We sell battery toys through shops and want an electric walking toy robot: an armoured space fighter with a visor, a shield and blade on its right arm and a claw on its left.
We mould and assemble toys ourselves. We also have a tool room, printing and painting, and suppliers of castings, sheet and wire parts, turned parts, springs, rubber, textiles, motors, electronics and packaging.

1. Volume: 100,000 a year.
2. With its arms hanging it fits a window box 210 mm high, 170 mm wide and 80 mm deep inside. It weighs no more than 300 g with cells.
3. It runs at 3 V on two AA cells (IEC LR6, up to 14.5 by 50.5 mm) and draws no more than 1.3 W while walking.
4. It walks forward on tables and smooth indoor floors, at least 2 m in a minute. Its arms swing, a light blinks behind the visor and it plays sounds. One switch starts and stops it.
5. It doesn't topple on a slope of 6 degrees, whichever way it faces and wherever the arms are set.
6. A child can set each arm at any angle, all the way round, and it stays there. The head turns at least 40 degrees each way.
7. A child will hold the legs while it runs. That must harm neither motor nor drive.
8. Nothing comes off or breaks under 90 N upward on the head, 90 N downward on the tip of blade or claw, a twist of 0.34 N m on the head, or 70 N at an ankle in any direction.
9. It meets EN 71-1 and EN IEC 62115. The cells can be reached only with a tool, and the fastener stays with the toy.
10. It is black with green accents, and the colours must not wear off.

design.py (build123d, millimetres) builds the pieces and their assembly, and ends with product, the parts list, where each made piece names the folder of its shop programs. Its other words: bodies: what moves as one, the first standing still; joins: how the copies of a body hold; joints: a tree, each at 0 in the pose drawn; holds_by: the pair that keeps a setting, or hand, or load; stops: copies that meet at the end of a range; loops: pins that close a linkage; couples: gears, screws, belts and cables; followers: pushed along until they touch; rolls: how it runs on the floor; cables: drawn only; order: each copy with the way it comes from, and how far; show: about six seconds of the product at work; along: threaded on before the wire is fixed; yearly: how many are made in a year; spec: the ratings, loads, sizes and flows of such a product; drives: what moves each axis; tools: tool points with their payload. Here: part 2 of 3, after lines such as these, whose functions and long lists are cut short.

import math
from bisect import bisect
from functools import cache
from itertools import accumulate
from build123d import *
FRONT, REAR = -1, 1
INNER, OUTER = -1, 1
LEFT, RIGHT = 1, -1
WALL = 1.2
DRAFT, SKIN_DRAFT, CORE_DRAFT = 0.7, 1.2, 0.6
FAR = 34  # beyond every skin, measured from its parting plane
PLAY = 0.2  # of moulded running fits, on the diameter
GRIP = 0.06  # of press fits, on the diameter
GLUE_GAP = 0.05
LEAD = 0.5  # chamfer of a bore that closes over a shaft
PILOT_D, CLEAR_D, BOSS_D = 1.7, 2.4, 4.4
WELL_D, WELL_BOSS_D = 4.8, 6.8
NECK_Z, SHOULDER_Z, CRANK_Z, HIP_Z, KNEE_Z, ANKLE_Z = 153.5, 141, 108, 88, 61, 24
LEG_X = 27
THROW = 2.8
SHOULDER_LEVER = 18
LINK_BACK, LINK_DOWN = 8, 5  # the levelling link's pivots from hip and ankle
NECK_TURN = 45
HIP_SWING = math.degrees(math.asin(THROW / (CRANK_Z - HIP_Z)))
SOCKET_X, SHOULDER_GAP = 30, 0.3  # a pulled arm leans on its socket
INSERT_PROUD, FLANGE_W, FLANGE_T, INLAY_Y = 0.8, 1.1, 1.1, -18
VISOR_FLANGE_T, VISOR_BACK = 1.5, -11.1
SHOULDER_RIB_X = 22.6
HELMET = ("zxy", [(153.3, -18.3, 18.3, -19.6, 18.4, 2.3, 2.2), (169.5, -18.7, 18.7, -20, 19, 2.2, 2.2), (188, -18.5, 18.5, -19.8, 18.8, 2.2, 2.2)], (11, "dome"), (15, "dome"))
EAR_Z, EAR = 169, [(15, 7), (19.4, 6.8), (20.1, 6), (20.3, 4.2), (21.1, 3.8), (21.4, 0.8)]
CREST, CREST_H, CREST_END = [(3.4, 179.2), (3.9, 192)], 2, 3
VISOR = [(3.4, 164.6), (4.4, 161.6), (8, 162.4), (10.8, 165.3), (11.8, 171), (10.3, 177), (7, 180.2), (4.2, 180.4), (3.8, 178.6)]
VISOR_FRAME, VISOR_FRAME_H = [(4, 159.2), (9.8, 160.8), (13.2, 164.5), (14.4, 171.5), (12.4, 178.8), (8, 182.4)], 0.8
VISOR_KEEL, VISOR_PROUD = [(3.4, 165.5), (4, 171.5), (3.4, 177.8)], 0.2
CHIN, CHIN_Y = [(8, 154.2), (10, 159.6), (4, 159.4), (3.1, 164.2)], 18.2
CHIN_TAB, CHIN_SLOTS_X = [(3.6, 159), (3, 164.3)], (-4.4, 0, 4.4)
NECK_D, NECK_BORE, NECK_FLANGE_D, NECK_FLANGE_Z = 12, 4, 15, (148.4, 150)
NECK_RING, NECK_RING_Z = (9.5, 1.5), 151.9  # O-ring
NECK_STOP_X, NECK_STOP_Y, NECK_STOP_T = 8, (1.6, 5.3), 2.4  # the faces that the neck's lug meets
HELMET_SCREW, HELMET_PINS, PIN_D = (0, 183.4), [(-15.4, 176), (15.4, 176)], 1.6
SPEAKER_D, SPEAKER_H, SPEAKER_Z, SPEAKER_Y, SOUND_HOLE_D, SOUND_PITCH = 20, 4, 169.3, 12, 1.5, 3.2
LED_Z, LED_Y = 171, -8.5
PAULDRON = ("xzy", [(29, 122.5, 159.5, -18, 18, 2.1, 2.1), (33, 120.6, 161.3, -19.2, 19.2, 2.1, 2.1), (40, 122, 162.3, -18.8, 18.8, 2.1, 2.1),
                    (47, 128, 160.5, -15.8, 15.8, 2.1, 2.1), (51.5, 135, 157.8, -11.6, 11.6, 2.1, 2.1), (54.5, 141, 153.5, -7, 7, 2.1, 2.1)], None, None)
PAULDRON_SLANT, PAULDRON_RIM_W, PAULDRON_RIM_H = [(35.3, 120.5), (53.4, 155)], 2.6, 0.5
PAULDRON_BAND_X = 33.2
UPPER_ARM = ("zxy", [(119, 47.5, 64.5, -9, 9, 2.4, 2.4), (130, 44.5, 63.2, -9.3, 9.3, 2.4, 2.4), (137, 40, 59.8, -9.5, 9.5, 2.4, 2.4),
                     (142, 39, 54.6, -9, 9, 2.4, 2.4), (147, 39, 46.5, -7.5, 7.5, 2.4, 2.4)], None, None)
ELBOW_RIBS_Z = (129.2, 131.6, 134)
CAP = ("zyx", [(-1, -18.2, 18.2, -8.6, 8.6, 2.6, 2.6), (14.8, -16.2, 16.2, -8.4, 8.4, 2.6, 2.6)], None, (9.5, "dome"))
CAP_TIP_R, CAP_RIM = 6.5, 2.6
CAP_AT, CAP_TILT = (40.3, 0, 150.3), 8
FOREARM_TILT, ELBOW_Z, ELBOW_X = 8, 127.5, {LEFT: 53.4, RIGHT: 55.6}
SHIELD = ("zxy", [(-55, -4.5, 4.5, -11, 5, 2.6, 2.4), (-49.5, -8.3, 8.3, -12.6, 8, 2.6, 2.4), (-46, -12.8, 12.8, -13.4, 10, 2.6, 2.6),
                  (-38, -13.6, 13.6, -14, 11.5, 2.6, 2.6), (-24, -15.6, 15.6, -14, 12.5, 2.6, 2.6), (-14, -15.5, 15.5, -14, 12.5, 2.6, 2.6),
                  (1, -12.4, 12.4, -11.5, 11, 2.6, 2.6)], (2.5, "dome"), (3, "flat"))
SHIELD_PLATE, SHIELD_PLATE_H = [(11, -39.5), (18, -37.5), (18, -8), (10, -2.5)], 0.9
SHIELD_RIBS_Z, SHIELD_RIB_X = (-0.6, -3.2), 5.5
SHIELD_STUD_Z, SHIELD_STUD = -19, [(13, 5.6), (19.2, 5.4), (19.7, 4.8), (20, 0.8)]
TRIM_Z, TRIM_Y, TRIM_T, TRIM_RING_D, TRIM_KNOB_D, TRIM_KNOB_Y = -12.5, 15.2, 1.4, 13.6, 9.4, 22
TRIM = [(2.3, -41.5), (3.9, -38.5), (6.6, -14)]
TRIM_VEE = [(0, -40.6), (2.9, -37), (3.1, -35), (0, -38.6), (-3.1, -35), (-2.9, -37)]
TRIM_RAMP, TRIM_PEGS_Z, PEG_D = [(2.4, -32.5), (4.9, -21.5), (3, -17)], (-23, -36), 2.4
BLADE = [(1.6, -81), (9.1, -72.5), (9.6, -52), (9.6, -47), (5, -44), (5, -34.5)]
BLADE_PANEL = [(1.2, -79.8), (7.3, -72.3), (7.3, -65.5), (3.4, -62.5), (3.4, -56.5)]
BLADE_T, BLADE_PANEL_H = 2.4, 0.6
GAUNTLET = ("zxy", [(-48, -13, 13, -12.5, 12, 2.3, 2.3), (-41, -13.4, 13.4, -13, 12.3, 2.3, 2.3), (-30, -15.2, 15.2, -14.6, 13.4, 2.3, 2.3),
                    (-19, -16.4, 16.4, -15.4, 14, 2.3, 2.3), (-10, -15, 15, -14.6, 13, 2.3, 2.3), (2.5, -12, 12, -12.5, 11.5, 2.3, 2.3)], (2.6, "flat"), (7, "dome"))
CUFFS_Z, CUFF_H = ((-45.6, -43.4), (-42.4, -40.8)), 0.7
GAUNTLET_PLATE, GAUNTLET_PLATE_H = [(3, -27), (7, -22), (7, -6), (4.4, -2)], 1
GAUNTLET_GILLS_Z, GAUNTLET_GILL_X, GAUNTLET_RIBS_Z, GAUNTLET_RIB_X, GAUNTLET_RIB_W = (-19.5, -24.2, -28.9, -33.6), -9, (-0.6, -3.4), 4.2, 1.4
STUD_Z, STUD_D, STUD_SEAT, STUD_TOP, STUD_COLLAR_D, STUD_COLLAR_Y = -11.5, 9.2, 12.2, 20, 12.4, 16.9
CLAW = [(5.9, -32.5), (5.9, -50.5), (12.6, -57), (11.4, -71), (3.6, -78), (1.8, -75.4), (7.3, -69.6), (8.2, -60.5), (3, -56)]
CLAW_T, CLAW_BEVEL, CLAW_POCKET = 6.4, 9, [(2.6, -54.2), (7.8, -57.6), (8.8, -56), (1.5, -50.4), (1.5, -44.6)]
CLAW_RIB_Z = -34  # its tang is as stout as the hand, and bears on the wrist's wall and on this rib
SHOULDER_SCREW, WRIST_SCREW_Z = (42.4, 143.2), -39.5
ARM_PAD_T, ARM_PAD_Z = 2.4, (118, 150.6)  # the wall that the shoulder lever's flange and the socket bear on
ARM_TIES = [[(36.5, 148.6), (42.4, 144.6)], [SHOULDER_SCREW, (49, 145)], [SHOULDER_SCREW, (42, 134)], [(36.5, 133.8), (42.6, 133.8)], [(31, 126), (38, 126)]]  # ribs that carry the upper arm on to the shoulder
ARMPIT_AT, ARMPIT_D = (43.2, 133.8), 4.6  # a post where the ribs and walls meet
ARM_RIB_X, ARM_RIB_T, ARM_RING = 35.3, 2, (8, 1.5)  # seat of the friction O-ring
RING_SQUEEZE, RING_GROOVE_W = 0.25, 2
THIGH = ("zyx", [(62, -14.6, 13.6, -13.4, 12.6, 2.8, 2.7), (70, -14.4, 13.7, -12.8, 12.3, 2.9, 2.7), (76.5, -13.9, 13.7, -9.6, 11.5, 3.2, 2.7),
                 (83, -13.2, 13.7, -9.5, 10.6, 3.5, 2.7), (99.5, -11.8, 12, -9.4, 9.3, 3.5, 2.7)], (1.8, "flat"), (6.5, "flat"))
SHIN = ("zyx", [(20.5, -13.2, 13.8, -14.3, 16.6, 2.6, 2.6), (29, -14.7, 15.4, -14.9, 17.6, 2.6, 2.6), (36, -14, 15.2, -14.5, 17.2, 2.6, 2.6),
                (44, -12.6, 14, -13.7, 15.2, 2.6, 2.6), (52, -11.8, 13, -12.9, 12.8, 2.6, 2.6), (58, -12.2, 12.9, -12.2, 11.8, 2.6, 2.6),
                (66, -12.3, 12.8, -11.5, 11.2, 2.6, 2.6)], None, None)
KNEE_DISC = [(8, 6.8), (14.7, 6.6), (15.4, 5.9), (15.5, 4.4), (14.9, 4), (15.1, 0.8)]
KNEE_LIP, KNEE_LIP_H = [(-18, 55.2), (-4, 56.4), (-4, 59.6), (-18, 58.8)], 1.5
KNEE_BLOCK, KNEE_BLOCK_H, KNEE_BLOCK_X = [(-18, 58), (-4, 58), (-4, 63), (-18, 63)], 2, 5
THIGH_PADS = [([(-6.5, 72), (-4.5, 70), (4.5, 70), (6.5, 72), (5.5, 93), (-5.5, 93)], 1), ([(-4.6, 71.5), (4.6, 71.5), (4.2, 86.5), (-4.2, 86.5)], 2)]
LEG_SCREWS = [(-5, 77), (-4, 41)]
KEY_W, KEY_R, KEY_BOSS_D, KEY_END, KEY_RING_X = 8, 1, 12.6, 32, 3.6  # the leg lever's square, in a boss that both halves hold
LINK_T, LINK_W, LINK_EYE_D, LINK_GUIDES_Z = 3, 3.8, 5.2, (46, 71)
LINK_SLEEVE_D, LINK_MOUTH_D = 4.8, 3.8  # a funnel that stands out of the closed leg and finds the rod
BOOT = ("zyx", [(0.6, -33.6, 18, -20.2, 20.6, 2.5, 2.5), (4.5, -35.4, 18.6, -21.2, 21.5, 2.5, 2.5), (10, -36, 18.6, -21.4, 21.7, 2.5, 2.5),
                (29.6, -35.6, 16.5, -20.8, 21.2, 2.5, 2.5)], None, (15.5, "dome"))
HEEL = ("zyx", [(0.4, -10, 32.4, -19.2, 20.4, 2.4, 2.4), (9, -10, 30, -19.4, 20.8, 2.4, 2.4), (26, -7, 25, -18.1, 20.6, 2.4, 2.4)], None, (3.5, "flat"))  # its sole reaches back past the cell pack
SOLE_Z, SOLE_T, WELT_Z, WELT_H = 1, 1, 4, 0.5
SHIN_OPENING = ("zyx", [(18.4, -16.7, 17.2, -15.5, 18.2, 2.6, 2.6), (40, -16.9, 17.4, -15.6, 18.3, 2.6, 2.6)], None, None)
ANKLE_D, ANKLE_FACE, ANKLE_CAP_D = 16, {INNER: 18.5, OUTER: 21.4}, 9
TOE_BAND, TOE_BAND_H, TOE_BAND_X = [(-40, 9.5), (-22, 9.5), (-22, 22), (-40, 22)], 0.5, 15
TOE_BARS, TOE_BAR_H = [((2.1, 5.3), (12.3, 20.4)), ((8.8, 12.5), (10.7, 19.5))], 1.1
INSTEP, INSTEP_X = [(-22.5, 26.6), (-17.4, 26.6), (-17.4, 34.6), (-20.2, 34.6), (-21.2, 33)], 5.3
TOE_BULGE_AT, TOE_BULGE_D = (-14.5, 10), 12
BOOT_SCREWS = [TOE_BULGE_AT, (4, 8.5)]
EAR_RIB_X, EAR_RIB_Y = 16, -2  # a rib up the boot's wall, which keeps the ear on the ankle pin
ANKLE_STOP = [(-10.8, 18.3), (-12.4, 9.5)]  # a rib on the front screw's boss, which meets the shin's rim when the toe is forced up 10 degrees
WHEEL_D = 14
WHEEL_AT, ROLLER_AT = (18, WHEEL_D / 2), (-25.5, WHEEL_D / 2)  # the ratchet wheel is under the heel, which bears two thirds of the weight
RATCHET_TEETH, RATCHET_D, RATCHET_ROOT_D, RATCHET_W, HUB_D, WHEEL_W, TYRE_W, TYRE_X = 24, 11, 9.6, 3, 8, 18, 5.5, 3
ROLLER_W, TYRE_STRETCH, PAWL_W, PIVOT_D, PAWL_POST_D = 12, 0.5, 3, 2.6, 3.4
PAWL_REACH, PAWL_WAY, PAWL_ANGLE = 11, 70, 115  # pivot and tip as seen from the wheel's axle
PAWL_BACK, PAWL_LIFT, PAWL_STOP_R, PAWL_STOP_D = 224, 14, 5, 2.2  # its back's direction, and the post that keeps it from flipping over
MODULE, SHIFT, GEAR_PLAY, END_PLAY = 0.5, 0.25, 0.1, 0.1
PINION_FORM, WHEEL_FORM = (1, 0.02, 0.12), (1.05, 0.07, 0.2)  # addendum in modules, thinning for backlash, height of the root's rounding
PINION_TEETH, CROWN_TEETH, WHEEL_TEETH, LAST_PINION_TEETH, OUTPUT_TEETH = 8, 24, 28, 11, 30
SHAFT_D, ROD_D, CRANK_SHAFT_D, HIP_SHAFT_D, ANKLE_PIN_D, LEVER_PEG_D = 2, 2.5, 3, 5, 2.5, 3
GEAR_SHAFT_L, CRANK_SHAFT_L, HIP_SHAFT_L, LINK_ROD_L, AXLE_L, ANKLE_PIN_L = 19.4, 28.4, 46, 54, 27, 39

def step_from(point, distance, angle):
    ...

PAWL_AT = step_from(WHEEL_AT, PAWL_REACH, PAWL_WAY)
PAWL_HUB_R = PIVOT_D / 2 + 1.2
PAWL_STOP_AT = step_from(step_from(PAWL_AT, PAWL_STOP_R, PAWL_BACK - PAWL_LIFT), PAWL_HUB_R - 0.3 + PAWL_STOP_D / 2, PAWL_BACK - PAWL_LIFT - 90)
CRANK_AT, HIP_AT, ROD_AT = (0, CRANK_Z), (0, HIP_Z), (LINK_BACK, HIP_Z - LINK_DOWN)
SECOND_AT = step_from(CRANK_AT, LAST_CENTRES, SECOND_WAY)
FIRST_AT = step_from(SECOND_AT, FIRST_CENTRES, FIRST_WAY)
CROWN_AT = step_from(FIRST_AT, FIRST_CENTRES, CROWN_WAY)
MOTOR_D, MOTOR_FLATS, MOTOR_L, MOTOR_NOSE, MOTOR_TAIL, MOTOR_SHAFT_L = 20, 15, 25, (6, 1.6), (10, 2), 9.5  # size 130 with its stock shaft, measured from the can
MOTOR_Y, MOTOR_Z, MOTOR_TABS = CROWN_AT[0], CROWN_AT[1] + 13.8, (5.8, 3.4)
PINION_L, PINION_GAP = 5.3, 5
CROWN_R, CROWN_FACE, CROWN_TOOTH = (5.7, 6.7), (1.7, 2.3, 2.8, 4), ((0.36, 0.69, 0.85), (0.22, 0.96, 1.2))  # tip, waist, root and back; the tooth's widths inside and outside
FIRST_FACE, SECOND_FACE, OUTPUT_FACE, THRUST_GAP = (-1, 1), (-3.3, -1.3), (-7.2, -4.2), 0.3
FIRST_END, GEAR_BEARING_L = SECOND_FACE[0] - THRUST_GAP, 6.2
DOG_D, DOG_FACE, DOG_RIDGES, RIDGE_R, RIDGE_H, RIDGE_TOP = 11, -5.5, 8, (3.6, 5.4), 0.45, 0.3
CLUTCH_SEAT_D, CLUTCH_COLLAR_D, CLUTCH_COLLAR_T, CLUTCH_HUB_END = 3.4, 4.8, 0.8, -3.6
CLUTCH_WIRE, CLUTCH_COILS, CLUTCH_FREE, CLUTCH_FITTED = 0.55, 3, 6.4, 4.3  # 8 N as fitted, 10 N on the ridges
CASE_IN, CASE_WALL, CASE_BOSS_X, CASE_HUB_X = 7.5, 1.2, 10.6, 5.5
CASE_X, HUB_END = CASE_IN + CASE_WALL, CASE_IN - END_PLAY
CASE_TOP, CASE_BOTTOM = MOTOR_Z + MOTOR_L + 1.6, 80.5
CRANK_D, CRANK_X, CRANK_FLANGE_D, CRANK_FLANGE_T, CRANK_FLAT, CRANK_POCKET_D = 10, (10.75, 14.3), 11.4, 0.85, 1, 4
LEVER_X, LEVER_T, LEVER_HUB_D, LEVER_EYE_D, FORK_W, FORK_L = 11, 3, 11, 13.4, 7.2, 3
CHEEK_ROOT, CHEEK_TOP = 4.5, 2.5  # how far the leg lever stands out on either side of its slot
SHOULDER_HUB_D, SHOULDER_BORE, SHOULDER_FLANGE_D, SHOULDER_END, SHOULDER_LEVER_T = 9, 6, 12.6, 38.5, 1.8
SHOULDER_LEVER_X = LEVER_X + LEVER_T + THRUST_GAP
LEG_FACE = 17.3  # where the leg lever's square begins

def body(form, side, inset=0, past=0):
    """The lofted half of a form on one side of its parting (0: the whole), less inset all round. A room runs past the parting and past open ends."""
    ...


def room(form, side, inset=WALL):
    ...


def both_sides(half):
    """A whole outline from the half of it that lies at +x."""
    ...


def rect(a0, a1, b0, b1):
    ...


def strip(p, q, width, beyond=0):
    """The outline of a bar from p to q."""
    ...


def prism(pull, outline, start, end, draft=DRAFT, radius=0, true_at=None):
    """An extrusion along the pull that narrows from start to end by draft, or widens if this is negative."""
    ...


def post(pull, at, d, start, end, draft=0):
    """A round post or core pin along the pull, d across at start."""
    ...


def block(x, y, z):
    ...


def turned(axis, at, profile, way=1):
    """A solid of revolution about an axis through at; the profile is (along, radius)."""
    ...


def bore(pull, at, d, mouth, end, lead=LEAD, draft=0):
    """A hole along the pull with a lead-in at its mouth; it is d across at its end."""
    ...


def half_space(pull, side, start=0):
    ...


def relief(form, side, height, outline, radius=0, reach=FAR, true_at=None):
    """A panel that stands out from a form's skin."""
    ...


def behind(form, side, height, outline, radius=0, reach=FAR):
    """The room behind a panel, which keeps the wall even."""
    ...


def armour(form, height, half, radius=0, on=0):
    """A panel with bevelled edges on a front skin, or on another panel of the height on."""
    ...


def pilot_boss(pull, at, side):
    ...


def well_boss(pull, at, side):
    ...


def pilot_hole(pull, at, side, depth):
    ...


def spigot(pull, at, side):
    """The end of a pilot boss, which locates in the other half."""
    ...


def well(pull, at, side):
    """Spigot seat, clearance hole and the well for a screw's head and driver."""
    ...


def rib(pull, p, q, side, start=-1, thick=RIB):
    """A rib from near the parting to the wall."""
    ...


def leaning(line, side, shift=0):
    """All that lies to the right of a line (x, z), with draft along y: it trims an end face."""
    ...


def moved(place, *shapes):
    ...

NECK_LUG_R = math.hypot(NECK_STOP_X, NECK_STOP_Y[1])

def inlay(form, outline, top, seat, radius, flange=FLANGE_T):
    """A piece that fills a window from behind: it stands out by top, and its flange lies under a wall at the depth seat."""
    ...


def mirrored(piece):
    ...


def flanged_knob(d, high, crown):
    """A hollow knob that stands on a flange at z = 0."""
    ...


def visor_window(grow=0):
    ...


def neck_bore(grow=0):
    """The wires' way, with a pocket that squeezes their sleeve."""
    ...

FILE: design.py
def helmet_half(side, inside):
    """Skull, ears, crest and flanged neck of one half, hollow but for the given bosses."""
    groove, neck, (low, high) = (NECK_D + PLAY) / 2 - NECK_RING[1] + RING_SQUEEZE, NECK_D / 2, NECK_FLANGE_Z
    stem = [(low + 0.2, NECK_BORE / 2 - 1), (low, NECK_BORE / 2 + 0.3), (low + 0.15, NECK_FLANGE_D / 2), (high - 0.1, NECK_FLANGE_D / 2), (high, neck),
            (NECK_RING_Z - RING_GROOVE_W / 2 - 0.04, neck), (NECK_RING_Z - RING_GROOVE_W / 2, groove), (NECK_RING_Z + RING_GROOVE_W / 2, groove), (NECK_RING_Z + RING_GROOVE_W / 2 + 0.04, neck), (155, neck)]
    with BuildPart() as half:
        add(body(HELMET, side))
        add([piece & half_space("y", side) for piece in (turned("z", (0, 0), stem), turned("x", (0, EAR_Z), EAR, LEFT), turned("x", (0, EAR_Z), EAR, RIGHT))])
        add(relief(HELMET, side, CREST_H, both_sides(CREST), reach=FAR if side == FRONT else CREST_END))
        if side == FRONT:
            add(armour(HELMET, VISOR_FRAME_H, VISOR_FRAME, 2))
            add(relief(HELMET, FRONT, VISOR_FRAME_H + 0.8, both_sides(CHIN_TAB), true_at=-19))
            chin = ("zxy", [(CHIN[0][1], -CHIN[0][0], CHIN[0][0], 1.6 - CHIN_Y, 5, 3, 3), (CHIN[1][1], -CHIN[1][0] - 1, CHIN[1][0] + 1, -CHIN_Y, 5, 3, 3)], None, None)
            add(body(chin, FRONT))
            add([prism("y", rect(x - 0.7, x + 0.7, CHIN[0][1] + 0.8, CHIN[1][1] - 1), 2.4 - CHIN_Y, -FAR, -1) for x in CHIN_SLOTS_X], mode=Mode.SUBTRACT)
        with BuildPart(mode=Mode.SUBTRACT):
            add(room(HELMET, side))
            add(turned("x", (0, EAR_Z), [(-18.8, 0.8), (-18.4, 4.4), (18.4, 4.4), (18.8, 0.8)]))
            add([*inside, *[post("y", at, 3.6, -side, side * FAR, -1) for at in HELMET_PINS], rib("y", HELMET_SCREW, (0, 190), side, thick=2)], mode=Mode.SUBTRACT)
            add(prism("y", rect(-NECK_FLANGE_D / 2, NECK_FLANGE_D / 2, NECK_Z - 1, NECK_Z + 2.3), -side, side * FAR, -0.6), mode=Mode.SUBTRACT)  # root of the neck
        add(neck_bore(), mode=Mode.SUBTRACT)
    return half.part


def make_helmet_front():
    with BuildPart() as shell:
        add(helmet_half(FRONT, [pilot_boss("y", HELMET_SCREW, FRONT)]))
        add(spigot("y", HELMET_SCREW, FRONT))
        add([visor_window(), pilot_hole("y", HELMET_SCREW, FRONT, 9), *[post("y", at, PIN_D + PLAY, 1, -2.8) for at in HELMET_PINS]], mode=Mode.SUBTRACT)
    return shell.part


SOUND_HOLES = [(0, SPEAKER_Z), *[step_from((0, SPEAKER_Z), SOUND_PITCH * ring, 60 * k / ring) for ring in (1, 2) for k in range(6 * ring)]]


def make_helmet_rear():
    ring = post("y", (0, SPEAKER_Z), SPEAKER_D + 2.2, SPEAKER_Y - 2, FAR, -1)
    ring -= turned("y", (0, SPEAKER_Z), [(0, SPEAKER_D / 2 + 0.2), (SPEAKER_Y, SPEAKER_D / 2 + GLUE_GAP), (SPEAKER_Y, SPEAKER_D / 2 - 0.9), (FAR + 1, SPEAKER_D / 2 - 1.3)])
    with BuildPart() as shell:
        add(helmet_half(REAR, [well_boss("y", HELMET_SCREW, REAR), ring]))
        flank = [step_from((0, 0), math.hypot(NECK_STOP_X, y), math.degrees(math.atan2(y, NECK_STOP_X)) + NECK_TURN) for y in (0.2, NECK_STOP_Y[1])]
        plate = prism("y", rect(-NECK_LUG_R, NECK_LUG_R, NECK_FLANGE_Z[0] + 0.15, NECK_FLANGE_Z[1] - 0.1), 3, NECK_LUG_R + 1)
        add(plate & prism("z", both_sides([(flank[0][0] + 0.1, 3.5), *flank]), *NECK_FLANGE_Z, 0))  # lug, whose flanks lie flat on the stops
        add([post("y", at, PIN_D, 1, -2.2) for at in HELMET_PINS])
        add([well("y", HELMET_SCREW, REAR), *[post("y", at, SOUND_HOLE_D, SPEAKER_Y, FAR) for at in SOUND_HOLES]], mode=Mode.SUBTRACT)
    return shell.part


def make_visor():
    with BuildPart() as visor:
        add(inlay(HELMET, both_sides(VISOR), VISOR_FRAME_H + VISOR_PROUD - 0.6, WALL, 0.9, VISOR_FLANGE_T))
        split(bisect_by=Plane.XZ.offset(-VISOR_BACK))
        add(armour(HELMET, VISOR_FRAME_H + VISOR_PROUD, VISOR_KEEL) - body(HELMET, FRONT, WALL / 2))
        add(post("y", (0, LED_Z), 7.2, LED_Y - 1, -18.6, -0.6))  # lamp socket
        add(turned("y", (0, LED_Z), [(LED_Y, 2.6), (LED_Y - 6.1, 2.53), (LED_Y - 9.2, 2.3)]), mode=Mode.SUBTRACT)
    return visor.part


# Arms
CAP_PLACE = Location(CAP_AT, (0, CAP_TILT, 0))
ARM_FACE = SOCKET_X + SHOULDER_GAP


def forearm_place(hand):
    return Location((ELBOW_X[hand], 0, ELBOW_Z), (0, -FOREARM_TILT, 0))


def on_forearm(hand, z, x=0):
    spot = (forearm_place(hand) * Location((x, 0, z))).position
    return spot.X, spot.Z


def arm_screws(hand):
    return [SHOULDER_SCREW, on_forearm(hand, WRIST_SCREW_Z)]


def pauldron(side, inset=0):
    rims = strip(*PAULDRON_SLANT, 2 * PAULDRON_RIM_W, 8), rect(ARM_FACE - 0.6, PAULDRON_BAND_X, 110, 170)
    egg = room(PAULDRON, side) if inset else body(PAULDRON, side) + (body(PAULDRON, side, -PAULDRON_RIM_H) & Solid.fuse(*[prism("y", rim, 0, side * FAR) for rim in rims]))
    return egg.cut(leaning(PAULDRON_SLANT, side, inset), leaning([(ARM_FACE, 165), (ARM_FACE, 118)], side, inset))


def arm_notches(hand, side, grow=0):
    """Shoulder bearing, seat of the friction ring, and the slot for blade or claw."""
    seat = ARM_RING[0] + 2 * (ARM_RING[1] - RING_SQUEEZE)
    wide, thick, draft = (CLAW[0][0], CLAW_T, CLAW_BEVEL) if hand == LEFT else (BLADE[2][0], BLADE_T, 0)
    slot = prism("y", rect(-wide - 0.1 - grow, wide + 0.1 + grow, -58, -44), -side, side * (thick / 2 + 0.05 + grow), draft, true_at=0)
    return [post("x", (0, SHOULDER_Z), SHOULDER_HUB_D + PLAY + 2 * grow, ARM_FACE - 1, ARM_FACE + ARM_PAD_T + 0.8), post("x", (0, SHOULDER_Z), seat, ARM_RIB_X - 0.6, ARM_RIB_X + ARM_RIB_T + 0.6), slot.moved(forearm_place(hand))]


def cap_underside(grow=0):
    """All that lies under a shoulder cap's rim and its two round tips."""
    return block((-FAR, FAR), (-FAR - 9, FAR + 9), (-5, CAP_RIM - grow)) - post("y", (0, CAP_TIP_R), 2 * (CAP_TIP_R + grow), -2 * FAR, 2 * FAR)


def cap_window(grow=0):
    return (body(CAP, 0, -GLUE_GAP - grow) - cap_underside(GLUE_GAP + grow)).moved(CAP_PLACE)


def forearm_skin(hand, side):
    if hand == LEFT:
        skin = [body(GAUNTLET, side), *[relief(GAUNTLET, side, CUFF_H, rect(-20, 20, *z)) for z in CUFFS_Z]]
        skin += [relief(GAUNTLET, side, CUFF_H, rect(-20, GAUNTLET_GILL_X, z - GAUNTLET_RIB_W / 2, z + GAUNTLET_RIB_W / 2), true_at=side * 6) for z in GAUNTLET_GILLS_Z]
        if side == FRONT:
            skin += [armour(GAUNTLET, GAUNTLET_PLATE_H, GAUNTLET_PLATE, 1), post("y", (0, STUD_Z), STUD_COLLAR_D, -STUD_COLLAR_Y, -12, -3)]
            skin += [relief(GAUNTLET, FRONT, GAUNTLET_PLATE_H + CUFF_H, rect(-GAUNTLET_RIB_X, GAUNTLET_RIB_X, z - GAUNTLET_RIB_W, z), true_at=-13) for z in GAUNTLET_RIBS_Z]
        return skin
    skin = [body(SHIELD, side), relief(SHIELD, side, SHIELD_PLATE_H, both_sides(SHIELD_PLATE))]
    skin += [turned("x", (0, SHIELD_STUD_Z), SHIELD_STUD, way) & half_space("y", side) for way in (1, -1)]
    if side == FRONT:
        skin += [relief(SHIELD, FRONT, 1.5, rect(-SHIELD_RIB_X, SHIELD_RIB_X, z - 1.5, z), true_at=-12) for z in SHIELD_RIBS_Z]
        skin.append(prism("y", both_sides([(x + 0.6, z - 0.6) for x, z in TRIM]), -10, -TRIM_Y, 1, true_at=-TRIM_Y))
        skin.append(post("y", (0, TRIM_Z), TRIM_RING_D + 0.6, -TRIM_Y, -10, -1))
    return skin


def arm_half(hand, side):
    """One half of an arm, drawn on the left."""
    place, form, screws = forearm_place(hand), GAUNTLET if hand == LEFT else SHIELD, arm_screws(hand)
    with BuildPart() as shell:
        add([pauldron(side), body(UPPER_ARM, side)])
        add([relief(UPPER_ARM, side, 0.5, rect(38, 56, z, z + 1.3)) for z in ELBOW_RIBS_Z])
        add(moved(place, *forearm_skin(hand, side)))
        with BuildPart(mode=Mode.SUBTRACT):
            add([pauldron(side, WALL), room(UPPER_ARM, side), room(form, side).moved(place), cap_window()])
            if hand == RIGHT:
                add(moved(place, behind(SHIELD, side, SHIELD_PLATE_H, both_sides(SHIELD_PLATE)), turned("x", (0, SHIELD_STUD_Z), [(-18.5, 0.8), (-18.2, 4.2), (18.2, 4.2), (18.5, 0.8)])))
            else:
                add(rib("y", *[on_forearm(LEFT, CLAW_RIB_Z, way * (CLAW[0][0] - 0.6)) for way in (-1, 1)], side, CLAW_T / 2 + 0.05), mode=Mode.SUBTRACT)
            add([(well_boss if side == REAR else pilot_boss)("y", at, side) for at in screws], mode=Mode.SUBTRACT)
            add(prism("y", rect(ARM_RIB_X, ARM_RIB_X + ARM_RIB_T, 133, 150.3), -side, side * FAR, -0.55), mode=Mode.SUBTRACT)
            add(prism("y", rect(ARM_FACE + 0.5, ARM_FACE + ARM_PAD_T, *ARM_PAD_Z), -side, side * FAR, -0.55, true_at=0), mode=Mode.SUBTRACT)
            add([*[rib("y", *tie, side) for tie in ARM_TIES], post("y", ARMPIT_AT, ARMPIT_D, -side, side * 9, -0.6)], mode=Mode.SUBTRACT)
            add(rib("y", (ARM_FACE + 1, SHOULDER_Z), (ARM_RIB_X + 1, SHOULDER_Z), side, SHOULDER_FLANGE_D / 2 + 0.4), mode=Mode.SUBTRACT)  # web that takes a pull on the arm
            add(rib("y", screws[1], on_forearm(hand, form[1][0][0]), side, (CLAW_T if hand == LEFT else BLADE_T) / 2 + 0.4), mode=Mode.SUBTRACT)  # web that takes a pull on blade or claw
            if side == FRONT and hand == LEFT:
                add(behind(GAUNTLET, FRONT, GAUNTLET_PLATE_H, both_sides(GAUNTLET_PLATE), 0.5).moved(place))
                add(post("y", (0, STUD_Z), STUD_D + 3.4, 0.8 - STUD_SEAT, -FAR).moved(place), mode=Mode.SUBTRACT)
                add(post("y", (0, STUD_Z), STUD_D + 2 * FLANGE_W + 0.2, -9, -STUD_SEAT).moved(place))
        if side == FRONT:
            add([spigot("y", at, FRONT) for at in screws])
            add([pilot_hole("y", at, FRONT, depth) for at, depth in zip(screws, (14, 10.5))], mode=Mode.SUBTRACT)
            add(moved(place, *arm_front_holes(hand)), mode=Mode.SUBTRACT)
        else:
            add([well("y", at, REAR) for at in screws], mode=Mode.SUBTRACT)
        add(arm_notches(hand, side), mode=Mode.SUBTRACT)
    return shell.part


def arm_front_holes(hand, grow=0):
    if hand == LEFT:
        return [post("y", (0, STUD_Z), STUD_D + 0.1 + 2 * grow, -9, -FAR)]
    return [post("y", (0, z), PEG_D + 2 * (GLUE_GAP + grow), -9, -FAR) for z in TRIM_PEGS_Z]


def make_left_arm_front():
    return arm_half(LEFT, FRONT)


def make_left_arm_rear():
    return arm_half(LEFT, REAR)


def make_right_arm_front():
    return mirrored(arm_half(RIGHT, FRONT))


def make_right_arm_rear():
    return mirrored(arm_half(RIGHT, REAR))


def make_shoulder_cap():
    with BuildPart() as cap:
        add(body(CAP, 0))
        add([body(CAP, 0, WALL, 0.6), cap_underside()], mode=Mode.SUBTRACT)
    return cap.part


def make_forearm_stud():
    return flanged_knob(STUD_D, STUD_TOP - STUD_SEAT, 1.2)


def make_shield_trim():
    top = TRIM_Y + TRIM_T
    with BuildPart() as trim:
        add(prism("y", both_sides(TRIM), -TRIM_Y, -top, 8, 0.8))
        add(prism("y", both_sides(TRIM_RAMP), -top + 0.2, -top - 0.9, 12))
        add(prism("y", TRIM_VEE, -top + 0.2, -top - 0.6, 12))
        knob = TRIM_KNOB_D / 2
        add(turned("y", (0, TRIM_Z), [(TRIM_Y, TRIM_RING_D / 2), (top + 0.8, TRIM_RING_D / 2 - 0.2), (top + 1.2, TRIM_RING_D / 2 - 0.7), (top + 1.2, knob),
                                      (TRIM_KNOB_Y - 0.5, knob - 0.1), (TRIM_KNOB_Y, knob - 0.7)], FRONT))
        add(post("y", (0, TRIM_Z), TRIM_KNOB_D - 2.8, -TRIM_Y + 1, -TRIM_KNOB_Y + WALL, 1), mode=Mode.SUBTRACT)
        add([turned("y", (0, z), [(TRIM_Y - 3, PEG_D / 2 - 0.3), (TRIM_Y - 2.6, PEG_D / 2), (TRIM_Y + 0.5, PEG_D / 2)], FRONT) for z in TRIM_PEGS_Z])
    return trim.part


def tang_hole():
    """Blade and claw hang on the wrist screw's bosses."""
    return turned("y", (0, WRIST_SCREW_Z), [(-5, BOSS_D / 2 + 0.18), (0, BOSS_D / 2 + 0.12), (0, WELL_BOSS_D / 2 + 0.12), (5, WELL_BOSS_D / 2 + 0.18)])


def make_blade():
    with BuildPart() as blade:
        for side in (FRONT, REAR):
            add(prism("y", both_sides(BLADE), 0, side * BLADE_T / 2, 12, 1.6))
            add(prism("y", both_sides(BLADE_PANEL), side * (BLADE_T / 2 - 0.1), side * (BLADE_T / 2 + BLADE_PANEL_H), 25, 0.8))
        add(tang_hole(), mode=Mode.SUBTRACT)
    return blade.part


def make_claw():
    with BuildPart() as claw:
        for side in (FRONT, REAR):
            add(prism("y", both_sides(CLAW), 0, side * CLAW_T / 2, CLAW_BEVEL))
        add(prism("y", both_sides(CLAW_POCKET), -CLAW_T / 2 + 1.8, CLAW_T, -1), mode=Mode.SUBTRACT)  # cored from behind
        add(tang_hole(), mode=Mode.SUBTRACT)
    return claw.part


# Legs and boots
ANKLE_AT, LINK_FOOT_AT = (0, ANKLE_Z), (LINK_BACK, ANKLE_Z - LINK_DOWN)
KEY_FLOOR = KEY_END - LEG_X


def key_square(grow=0):
    half = KEY_W / 2 + grow
    return rect(-half, half, HIP_Z - half, HIP_Z + half)


def leg_openings(side, grow=0):
    """The ankle pin's bearing, room for the link's lower pivot, and the slot of the link's sleeve."""
    holes = [post("x", ANKLE_AT, ANKLE_PIN_D + 0.4 + 2 * grow, side * 7, side * 20, CORE_DRAFT), post("x", LINK_FOOT_AT, 8.6 + 2 * grow, -side, side * FAR, 0.6)]
    if side == INNER:
        reach, way = math.dist(HIP_AT, ROD_AT), math.degrees(math.atan2(-LINK_DOWN, LINK_BACK))
        ends = [step_from(HIP_AT, reach, way + turn * HIP_SWING) for turn in (-1, 1)]
        holes.append(prism("x", strip(*ends, LINK_SLEEVE_D + 0.5 + 2 * grow, LINK_SLEEVE_D / 2 + 0.25 + grow), -2, -FAR, 0, 2.2))
    return holes


@cache
def leg_half(side):
    shin_side = SHIN_OPENING[1][0][3 if side == INNER else 4] - side * PLAY
    with BuildPart() as shell:
        add([body(THIGH, side), body(SHIN, side)])
        add([relief(SHIN, side, KNEE_LIP_H, KNEE_LIP), turned("x", (0, KNEE_Z), KNEE_DISC, side), post("x", ANKLE_AT, 6, shin_side, side * 10, -1)])
        add(relief(SHIN, side, KNEE_BLOCK_H, KNEE_BLOCK, reach=KNEE_BLOCK_X))
        if side == OUTER:
            for outline, height in THIGH_PADS:
                add(relief(THIGH, OUTER, height, outline, 1, true_at=11))
        with BuildPart(mode=Mode.SUBTRACT):
            add([room(THIGH, side), room(SHIN, side), post("x", (0, KNEE_Z), 10.4, side * 5, side * 13.4, 1)])
            if side == OUTER:
                add([behind(THIGH, OUTER, height, outline, 0.5) for outline, height in THIGH_PADS])
            add([(well_boss if side == INNER else pilot_boss)("x", at, side) for at in LEG_SCREWS], mode=Mode.SUBTRACT)
            add([post("x", ANKLE_AT, 5.6, side * 9, side * FAR, -0.6), *[rib("x", (4, z), (16, z), side, LINK_T / 2 + PLAY, 1.1) for z in LINK_GUIDES_Z]], mode=Mode.SUBTRACT)
            if side == INNER:
                add([rib("x", HIP_AT, end, INNER) for end in ((0, HIP_Z + 14), (-16, HIP_Z), LEG_SCREWS[0])], mode=Mode.SUBTRACT)
            else:
                add(post("x", HIP_AT, KEY_BOSS_D + 2.3, KEY_RING_X, FAR, -0.6) - post("x", HIP_AT, KEY_BOSS_D + 0.2, 0, FAR + 1, 0.5), mode=Mode.SUBTRACT)
        if side == INNER:
            end, r = KEY_FLOOR + WALL, KEY_BOSS_D / 2
            add(turned("x", HIP_AT, [(end, r - LEAD), (end - LEAD, r - 0.03), (THIGH[1][-1][3] + 0.7, r + 0.16)]))
            add([well("x", at, INNER) for at in LEG_SCREWS], mode=Mode.SUBTRACT)
            add([prism("x", key_square(0.03), KEY_FLOOR, -FAR, -0.55, KEY_R), post("x", HIP_AT, CLEAR_D, 0, end + 1)], mode=Mode.SUBTRACT)
        else:
            add([spigot("x", at, OUTER) for at in LEG_SCREWS])
            add([pilot_hole("x", at, OUTER, depth) for at, depth in zip(LEG_SCREWS, (9.5, 13.5))], mode=Mode.SUBTRACT)
        add(leg_openings(side), mode=Mode.SUBTRACT)
    return shell.part


def make_left_leg_inner():
    return leg_half(INNER)


def make_left_leg_outer():
    return leg_half(OUTER)


def make_right_leg_inner():
    return mirrored(leg_half(INNER))


def make_right_leg_outer():
    return mirrored(leg_half(OUTER))


ANKLE_PIN_X = (SHIN_OPENING[1][0][3] + SHIN_OPENING[1][0][4]) / 2
AXLES = [(WHEEL_AT, WHEEL_W), (ROLLER_AT, ROLLER_W)]
PIVOTS = [(PAWL_AT, PAWL_W), (LINK_FOOT_AT, LINK_T)]


def wheel_windows(side, grow=0):
    return [prism("x", rect(y - 6.2 - grow, y + 6.2 + grow, -3, SOLE_Z + WALL + 1), -side, side * (wide / 2 + 0.5 + grow), 0.6) for (y, z), wide in AXLES]


def shin_opening(side, grow=0):
    return body(SHIN_OPENING, side, -grow, 0.8)

@cache
def boot_half(side):
    face, ground = ANKLE_FACE[side], lambda z: prism("x", rect(-60, 60, -20, z), -side * 2, side * FAR, -0.6, true_at=0)
    ear = [(12, ANKLE_D / 2 + 0.2), (face - 0.8, ANKLE_D / 2), (face - 0.1, ANKLE_D / 2 - 0.8), (face, ANKLE_CAP_D / 2 + 0.3), (face + 0.5, ANKLE_CAP_D / 2), (face + 0.7, 0.8)]
    with BuildPart() as shell:
        add([body(BOOT, side), body(HEEL, side)])
        add([relief(form, side, WELT_H, rect(-45, 35, -2, WELT_Z + lift)) for form, lift in ((BOOT, 0), (HEEL, 1.5))])
        add(relief(BOOT, side, TOE_BAND_H, TOE_BAND, reach=TOE_BAND_X))
        add([body(BOOT, side, -TOE_BAR_H) & prism("y", rect(side * x[0], side * x[1], *z), -24, -40, 3, 0.5, -34) for x, z in TOE_BARS])
        add([turned("x", ANKLE_AT, ear, side), prism("x", INSTEP, 0, side * INSTEP_X, 2, 0.7)])
        if side == INNER:
            add(turned("x", TOE_BULGE_AT, [(12, TOE_BULGE_D / 2 + 0.1), (20.8, TOE_BULGE_D / 2 - 0.1), (21.8, TOE_BULGE_D / 2 - 1), (22, 0.8)], INNER))
        add(ground(SOLE_Z), mode=Mode.SUBTRACT)
        with BuildPart(mode=Mode.SUBTRACT):
            add([room(BOOT, side), room(HEEL, side), shin_opening(side), behind(BOOT, side, TOE_BAND_H, TOE_BAND, reach=TOE_BAND_X)])
            stay = prism("x", both_sides([(ANKLE_D / 2, ANKLE_Z - ANKLE_D / 2), (ANKLE_PIN_D / 2 + 1, ANKLE_Z + ANKLE_PIN_D / 2 + 1.4)]), side * 10, side * FAR, -1, 1.5)
            add(post("x", ANKLE_AT, ANKLE_D - 2 * WALL + 0.2, side * 11, side * (face - WALL), 1) - stay)  # the ear is cored but for the stay of its pin
            add(ground(SOLE_Z + SOLE_T), mode=Mode.SUBTRACT)
            add([(well_boss if side == INNER else pilot_boss)("x", at, side) for at in BOOT_SCREWS], mode=Mode.SUBTRACT)
            add([post("x", at, PAWL_POST_D if (at, side) == (PAWL_AT, OUTER) else BOSS_D + 0.3, side * (wide / 2 + PLAY), side * FAR, -1) for at, wide in AXLES + PIVOTS], mode=Mode.SUBTRACT)
            add(rib("x", LINK_FOOT_AT, BOOT_SCREWS[1], side, 3), mode=Mode.SUBTRACT)  # stays the link's pivot
            add(rib("x", (EAR_RIB_Y, 0), (EAR_RIB_Y, ANKLE_Z), side, EAR_RIB_X) - shin_opening(side), mode=Mode.SUBTRACT)
            add(rib("x", *ANKLE_STOP, side, thick=WALL), mode=Mode.SUBTRACT)
            if side == OUTER:
                add(post("x", PAWL_STOP_AT, PAWL_STOP_D - 0.04, -0.7, FAR, -1), mode=Mode.SUBTRACT)
        if side == INNER:
            add([well("x", at, INNER) for at in BOOT_SCREWS], mode=Mode.SUBTRACT)
            add([bore("x", at, PIVOT_D + 0.05, -wide / 2 - PLAY, -10, LEAD - 0.1, CORE_DRAFT) for at, wide in PIVOTS], mode=Mode.SUBTRACT)
        else:
            add([spigot("x", at, OUTER) for at in BOOT_SCREWS])
            add([turned("x", at, [(-wide / 2 - 2.4, PIVOT_D / 2 - 0.3), (-wide / 2 - 2, PIVOT_D / 2), (wide, PIVOT_D / 2)]) for at, wide in PIVOTS])
            add([pilot_hole("x", at, OUTER, depth) for at, depth in zip(BOOT_SCREWS, (18, 18))], mode=Mode.SUBTRACT)
        seat, end = (SHAFT_D - GRIP, AXLE_L / 2) if side == OUTER else (SHAFT_D + 0.04, AXLE_L / 2 + PLAY)  # the axles are pressed into the outer half
        add([bore("x", at, seat, side * (wide / 2 + PLAY), side * end, LEAD, CORE_DRAFT) for at, wide in AXLES], mode=Mode.SUBTRACT)
        add([bore("x", ANKLE_AT, ANKLE_PIN_D + 0.1, SHIN_OPENING[1][0][3 if side == INNER else 4] - side * 0.2, ANKLE_PIN_X + side * (ANKLE_PIN_L / 2 + 0.1)), *wheel_windows(side)], mode=Mode.SUBTRACT)
    return shell.part


def make_left_boot_inner():
    return boot_half(INNER)


def make_left_boot_outer():
    return boot_half(OUTER)


def make_right_boot_inner():
    return mirrored(boot_half(INNER))


def make_right_boot_outer():
    return mirrored(boot_half(OUTER))


def running_bore(waist):
    """A bore for a 2 mm shaft, cored by two pins that meet at the waist."""
    r, flare = SHAFT_D / 2 + 0.07, 12 * math.tan(math.radians(CORE_DRAFT))
    return turned("z", (0, 0), [(waist - 12, r + flare), (waist, r), (waist + 12, r + flare)])


def make_ratchet_wheel():
    pitch = 360 / RATCHET_TEETH
    teeth = [step_from((0, 0), d / 2, k * pitch + lag) for k in range(RATCHET_TEETH) for d, lag in ((RATCHET_ROOT_D, 0), (RATCHET_D, pitch - 3), (RATCHET_D, pitch - 0.5))]
    with BuildPart() as wheel:
        with BuildSketch(Plane.XZ):
            groove = [(1.95, WHEEL_W / 2), (2.05, TYRE_X + 1), (2.95, TYRE_X + 1), (3.05, WHEEL_W / 2)]  # cores the hub
            half = [(0, WHEEL_W / 2), *groove, (HUB_D / 2 - 0.4, WHEEL_W / 2), (HUB_D / 2 - 0.08, WHEEL_W / 2 - 0.4), (HUB_D / 2, TYRE_X), (RATCHET_ROOT_D / 2 - 0.4, TYRE_X), (RATCHET_ROOT_D / 2 - 0.2, RATCHET_W / 2 - 0.1)]
            Polygon(*half, *[(r, -z) for r, z in half[::-1]], align=None)
        revolve()
        with BuildSketch():
            Polygon(*[(x, -y) for x, y in teeth][::-1], align=None)
        extrude(amount=RATCHET_W / 2, both=True)
        add(running_bore(RATCHET_W / 2), mode=Mode.SUBTRACT)
    return wheel.part


def make_tyre():
    with BuildPart() as tyre:
        Cylinder(WHEEL_D / 2, TYRE_W, align=(Align.CENTER, Align.CENTER, Align.MIN))
        fillet(tyre.edges().filter_by(GeomType.CIRCLE), 0.8)
        Hole((HUB_D - TYRE_STRETCH) / 2)
    return tyre.part


def make_roller():
    r, hole, half = WHEEL_D / 2, (SHAFT_D + PLAY) / 2, ROLLER_W / 2
    side = [(hole, half), (hole + 1, half), (hole + 1.15, 0.7), (r - 1.3, 0.7), (r - 1.15, half - 0.3), (r - 0.4, half - 0.3), (r - 0.07, half - 0.7)]
    with BuildPart() as roller:
        with BuildSketch(Plane.XZ):
            Polygon(*side, (r, 0), *[(x, -z) for x, z in side[::-1]], align=None)
        revolve()
    return roller.part


def make_pawl():
    """Its pivot is the origin; its tip lies in a gap of the ratchet."""
    centre = step_from((0, 0), -PAWL_REACH, PAWL_WAY)
    tip = step_from(centre, RATCHET_ROOT_D / 2 + 0.08, PAWL_ANGLE - 0.8)
    back = step_from((0, 0), PAWL_HUB_R - 0.3, PAWL_BACK - 90)
    with BuildPart() as pawl:
        with BuildSketch():
            Circle(PAWL_HUB_R)
            Polygon(tip, step_from(centre, RATCHET_D / 2 + 0.25, PAWL_ANGLE - 14), step_from((0, 0), 1.2, PAWL_BACK + 90), back, step_from(back, 7, PAWL_BACK), align=None)
            Circle((PIVOT_D + PLAY) / 2, mode=Mode.SUBTRACT)
        extrude(amount=PAWL_W / 2, both=True)
    return pawl.part


def make_levelling_link():
    """It hangs on the rod by a blind sleeve; the two links' sleeves keep the rod between them."""
    long, mouth, floor = HIP_Z - ANKLE_Z, LEG_X - LEG_FACE - 0.1, LEG_X - LINK_ROD_L / 2 - END_PLAY
    with BuildPart() as link:
        with BuildSketch():
            with Locations((0, -long / 2)):
                Rectangle(LINK_W, long)
            with Locations((0, 0), (0, -long)):
                Circle(LINK_EYE_D / 2)
        extrude(amount=LINK_T / 2, both=True)
        add(post("z", (0, 0), LINK_SLEEVE_D, LINK_T / 2, mouth, 0.55))
        add(bore("z", (0, 0), ROD_D + 0.1, mouth, floor, (LINK_MOUTH_D - ROD_D - 0.28) / 2, 0.55), mode=Mode.SUBTRACT)
        add(bore("z", (0, -long), PIVOT_D + PLAY, -LINK_T / 2, LINK_T), mode=Mode.SUBTRACT)
    return link.part


# Drive. Gears and levers are drawn along z, which is the robot's x when they are fitted.
def gear_face(teeth, shift, addendum, thin, rounding):
    """Involute teeth of 20 degrees with round roots; the first points along x."""
    pitch_r, alpha = MODULE * teeth / 2, math.radians(20)
    tip, root = pitch_r + MODULE * (addendum + shift), pitch_r - MODULE * (1.25 - shift)
    base, involute = pitch_r * math.cos(alpha), lambda a: math.tan(a) - a
    half = lambda r: math.degrees((MODULE * (math.pi / 2 + 2 * shift * math.tan(alpha)) - thin) / (2 * pitch_r) + involute(alpha) - involute(math.acos(min(base / r, 1))))
    foot, edges = root + rounding, []
    for k in range(teeth):
        at = lambda r, way, turn=0: step_from((0, 0), r, (k + turn) * 360 / teeth + way * half(r))
        edges += [Edge.make_three_point_arc(*[at(r, way) for r in (base, (base + tip) / 2, tip)]) for way in (-1, 1)]
        edges += [Edge.make_line(at(foot, way), at(base, way)) for way in (-1, 1)]
        edges += [Edge.make_line(at(tip, -1), at(tip, 1)), Edge.make_three_point_arc(at(foot, 1), at(root, 0, 0.5), at(foot, -1, 1))]
    return Face(Wire(edges))


def toothed(teeth, z0, z1):
    """Pinions are shifted outward and wheels inward by as much. The contact ratio is still 1.2 with the bores' play taken up."""
    face = gear_face(teeth, SHIFT, *PINION_FORM) if teeth < WHEEL_TEETH else gear_face(teeth, -SHIFT, *WHEEL_FORM)
    return Solid.extrude(face.moved(Location((0, 0, z0))), (0, 0, z1 - z0))


def gear_bore(low):
    """A close running bore from a pinion's end, relieved beyond its bearing length."""
    r = (SHAFT_D + GEAR_PLAY) / 2
    return turned("z", (0, 0), [(low - 0.1, r + 0.35), (low + 0.25, r), (low + GEAR_BEARING_L, r), (CASE_X, r + 0.08)])


def make_motor_pinion():
    """Its bore is blind, and stops on the motor's shaft."""
    with BuildPart() as pinion:
        add(toothed(PINION_TEETH, 0, PINION_L))
        add(bore("z", (0, 0), SHAFT_D - GRIP, PINION_L, PINION_L + PINION_GAP - MOTOR_SHAFT_L, 0.3), mode=Mode.SUBTRACT)
    return pinion.part


def make_crown_wheel():
    *levels, root, back = CROWN_FACE
    flanks = [[(wide / 2, z) for wide, z in zip((*widths, widths[-1]), (*levels, root, root + 0.2))] for widths in CROWN_TOOTH]
    ends = [Wire.make_polygon([(r, *spot) for spot in both_sides(flank)]) for r, flank in zip(CROWN_R, flanks)]
    with BuildPart() as crown:
        with BuildSketch(Plane.XY.offset(root)):
            Circle(CROWN_R[1] + 0.1)
        extrude(amount=back - root)
        with PolarLocations(0, CROWN_TEETH):
            add(Solid.make_loft(ends, ruled=True))
        add([toothed(PINION_TEETH, FIRST_FACE[0] - THRUST_GAP, root), post("z", (0, 0), 4.4, back, HUB_END, 1)])
        add(gear_bore(FIRST_FACE[0] - THRUST_GAP), mode=Mode.SUBTRACT)
    return crown.part


def make_first_cluster():
    with BuildPart() as cluster:
        add([toothed(WHEEL_TEETH, *FIRST_FACE), toothed(PINION_TEETH, FIRST_END, FIRST_FACE[0]), post("z", (0, 0), 3.9, FIRST_FACE[1], HUB_END, 0.55)])
        add(gear_bore(FIRST_END), mode=Mode.SUBTRACT)
    return cluster.part


def make_second_cluster():
    with BuildPart() as cluster:
        add([toothed(WHEEL_TEETH, *SECOND_FACE), toothed(LAST_PINION_TEETH, -HUB_END, SECOND_FACE[0])])
        add(gear_bore(-HUB_END), mode=Mode.SUBTRACT)
    return cluster.part


def clutch_ridge(beyond=0):
    """A ridge with flanks of 45 degrees, or the groove that it lies in."""
    flank = [(RIDGE_TOP / 2 + RIDGE_H + 0.1, DOG_FACE - 0.1), (RIDGE_TOP / 2 - beyond / 2, DOG_FACE + RIDGE_H + beyond / 2)]
    return prism("x", both_sides(flank), RIDGE_R[0] - beyond, RIDGE_R[1] + beyond, 0)


def make_clutch_dog():
    with BuildPart() as dog:
        with BuildSketch(Plane.XY.offset(-HUB_END)):
            Circle(DOG_D / 2)
        extrude(amount=HUB_END + DOG_FACE)
        with PolarLocations(0, DOG_RIDGES):
            add(clutch_ridge())
        add(bore("z", (0, 0), CRANK_SHAFT_D - GRIP, DOG_FACE, -CASE_X, 0.1), mode=Mode.SUBTRACT)
    return dog.part


def make_output_gear():
    with BuildPart() as gear:
        add([toothed(OUTPUT_TEETH, *OUTPUT_FACE), post("z", (0, 0), CLUTCH_COLLAR_D + 0.2, OUTPUT_FACE[1], CLUTCH_HUB_END)])
        add(post("z", (0, 0), DOG_D + 0.3, DOG_FACE, -CASE_X, -1), mode=Mode.SUBTRACT)
        with PolarLocations(0, DOG_RIDGES):
            add(clutch_ridge(0.15), mode=Mode.SUBTRACT)
        Hole((CLUTCH_SEAT_D + GEAR_PLAY) / 2)
    return gear.part


def make_clutch_spring():
    with BuildPart() as spring:
        Cylinder(CLUTCH_COLLAR_D / 2, CLUTCH_FITTED, align=(Align.CENTER, Align.CENTER, Align.MIN))
        Hole(CLUTCH_COLLAR_D / 2 - CLUTCH_WIRE)
    return spring.part


def make_crank():
    """The shaft is its origin. Its bore is blind, and stops on the shaft's end."""
    (inner, outer), r = CRANK_X, CRANK_D / 2
    with BuildPart() as crank:
        add(turned("z", (0, THROW), [(inner, r - 0.35), (inner + 0.3, r - 0.035), (outer, r), (outer, CRANK_FLANGE_D / 2), (outer + CRANK_FLANGE_T, CRANK_FLANGE_D / 2 - 0.1)]))
        with BuildPart(mode=Mode.SUBTRACT):
            add(bore("z", (0, 0), CRANK_SHAFT_D - GRIP, inner, CRANK_SHAFT_L / 2, 0.3))
            add(block((-r, r), (-r, GRIP / 2 - CRANK_FLAT), (inner - 1, outer)), mode=Mode.SUBTRACT)
        add(post("z", (0, THROW + r - WALL - CRANK_POCKET_D / 2), CRANK_POCKET_D, inner - 0.1, outer - 0.3, 1), mode=Mode.SUBTRACT)
    return crank.part


def make_leg_lever():
    """The hip is its origin. The slot takes the crank, the fork the shoulder lever's peg."""
    crank, peg = CRANK_Z - HIP_Z, SHOULDER_Z - SHOULDER_LEVER - HIP_Z
    slot, stroke, gap, tip = CRANK_D + PLAY, 2 * THROW + 0.4, (LEVER_PEG_D + PLAY) / 2, peg + FORK_L
    with BuildPart() as lever:
        with BuildSketch(Plane.XY.offset(LEVER_X)):
            Circle(LEVER_EYE_D / 2)
            cheek = [(slot / 2 + CHEEK_ROOT, crank - stroke / 2), (slot / 2 + CHEEK_TOP, crank + (stroke + slot) / 2)]
            Polygon(*both_sides([(LEVER_EYE_D / 2 - 0.2, 0), *cheek, (FORK_W / 2 + 1, peg - FORK_L), (FORK_W / 2, tip)]), align=None)
            with Locations((0, crank)):
                SlotCenterToCenter(stroke, slot, rotation=90, mode=Mode.SUBTRACT)
            with Locations((0, tip)):
                SlotCenterToCenter(2 * FORK_L + 0.6, 2 * gap, rotation=90, mode=Mode.SUBTRACT)
            Polygon((0, tip - gap - 0.8), (gap + 1.3, tip + 0.5), (-gap - 1.3, tip + 0.5), align=None, mode=Mode.SUBTRACT)
        extrude(amount=LEVER_T)
        add([post("z", (0, 0), LEVER_HUB_D - 2.4, LEVER_X, CASE_X + PLAY, 1), post("z", (0, 0), LEVER_HUB_D, LEVER_X + LEVER_T, LEG_FACE, 0.5)])
        add(prism("z", rect(-KEY_W / 2, KEY_W / 2, -KEY_W / 2, KEY_W / 2), KEY_END, LEG_FACE, -0.55, KEY_R))
        chamfer(lever.faces().sort_by(Axis.Z)[-1].edges(), LEAD)
        add([bore("z", (0, 0), HIP_SHAFT_D + 0.06, CASE_X + PLAY, HIP_SHAFT_L / 2 + END_PLAY, LEAD, 0.5), bore("z", (0, 0), PILOT_D - 0.08, KEY_END, HIP_SHAFT_L / 2, 0.3, 0.5)], mode=Mode.SUBTRACT)
    return lever.part


def make_shoulder_lever():
    """The shoulder's axis is its origin. The arm closes round its flange and its friction ring."""
    x, hub, ring = SHOULDER_LEVER_X, SHOULDER_HUB_D / 2, ARM_RIB_X + ARM_RIB_T / 2
    collar, flange = SHOULDER_RIB_X - PLAY, ARM_FACE + ARM_PAD_T + PLAY
    profile = [(x + 0.1, hub + 0.3), (collar - 1.3, hub + 0.3), (collar - 1.2, hub + 1.2), (collar - 0.1, hub + 1.2), (collar, hub), (flange, hub), (flange + 0.1, SHOULDER_FLANGE_D / 2),
               (flange + 1.3, SHOULDER_FLANGE_D / 2), (flange + 1.4, hub), (ring - RING_GROOVE_W / 2, hub), (ring - RING_GROOVE_W / 2, ARM_RING[0] / 2),
               (ring + RING_GROOVE_W / 2, ARM_RING[0] / 2), (ring + RING_GROOVE_W / 2, hub), (SHOULDER_END - 0.3, hub), (SHOULDER_END, hub - 0.4)]
    with BuildPart() as lever:
        with BuildSketch(Plane.XY.offset(x)):
            Circle(hub + 1)
            Polygon((-3.4, 0), (-2.4, -SHOULDER_LEVER), (2.4, -SHOULDER_LEVER), (3.4, 0), align=None)
            with Locations((0, -SHOULDER_LEVER)):
                Circle(2.4)
        extrude(amount=SHOULDER_LEVER_T)
        for side in (-1, 1):  # draft on the lever's faces
            add([prism("x", rect(-30, 30, *z), 0, side * 10, -0.7) for z in ((x - 3, x), (x + SHOULDER_LEVER_T, x + SHOULDER_LEVER_T + 3))], mode=Mode.SUBTRACT)
        add([turned("z", (0, 0), profile), turned("z", (0, -SHOULDER_LEVER), [(LEVER_X, LEVER_PEG_D / 2 - 0.3), (LEVER_X + 0.3, LEVER_PEG_D / 2), (x + 0.5, LEVER_PEG_D / 2)])])
        add(shoulder_core(), mode=Mode.SUBTRACT)
    return lever.part


def shoulder_core():
    return post("z", (0, 0), SHOULDER_BORE + 0.2, SHOULDER_END + 2, SHOULDER_LEVER_X + SHOULDER_LEVER_T, 0.6)


def motor_room(side, grow=0):
    """The pocket that clamps the motor; its round flanks stand in windows of the side walls."""
    half = math.sqrt((MOTOR_D / 2) ** 2 - CASE_IN ** 2) + 0.04
    window = prism("x", rect(MOTOR_Y - half, MOTOR_Y + half, MOTOR_Z - 0.02, MOTOR_Z + MOTOR_L + 0.04), side * 6, side * 12, 0)
    return [window, post("z", (0, MOTOR_Y), MOTOR_NOSE[0] + 0.1 + 2 * grow, MOTOR_Z - 2.5, MOTOR_Z + 1),
            prism("x", rect(MOTOR_Y - 5.3 - grow, MOTOR_Y + 5.3 + grow, MOTOR_Z + MOTOR_L - 2, CASE_TOP + 2), -side, side * (CASE_IN - 0.2 + grow), 0.6)]


GEAR_SHAFTS = (CROWN_AT, FIRST_AT, SECOND_AT)
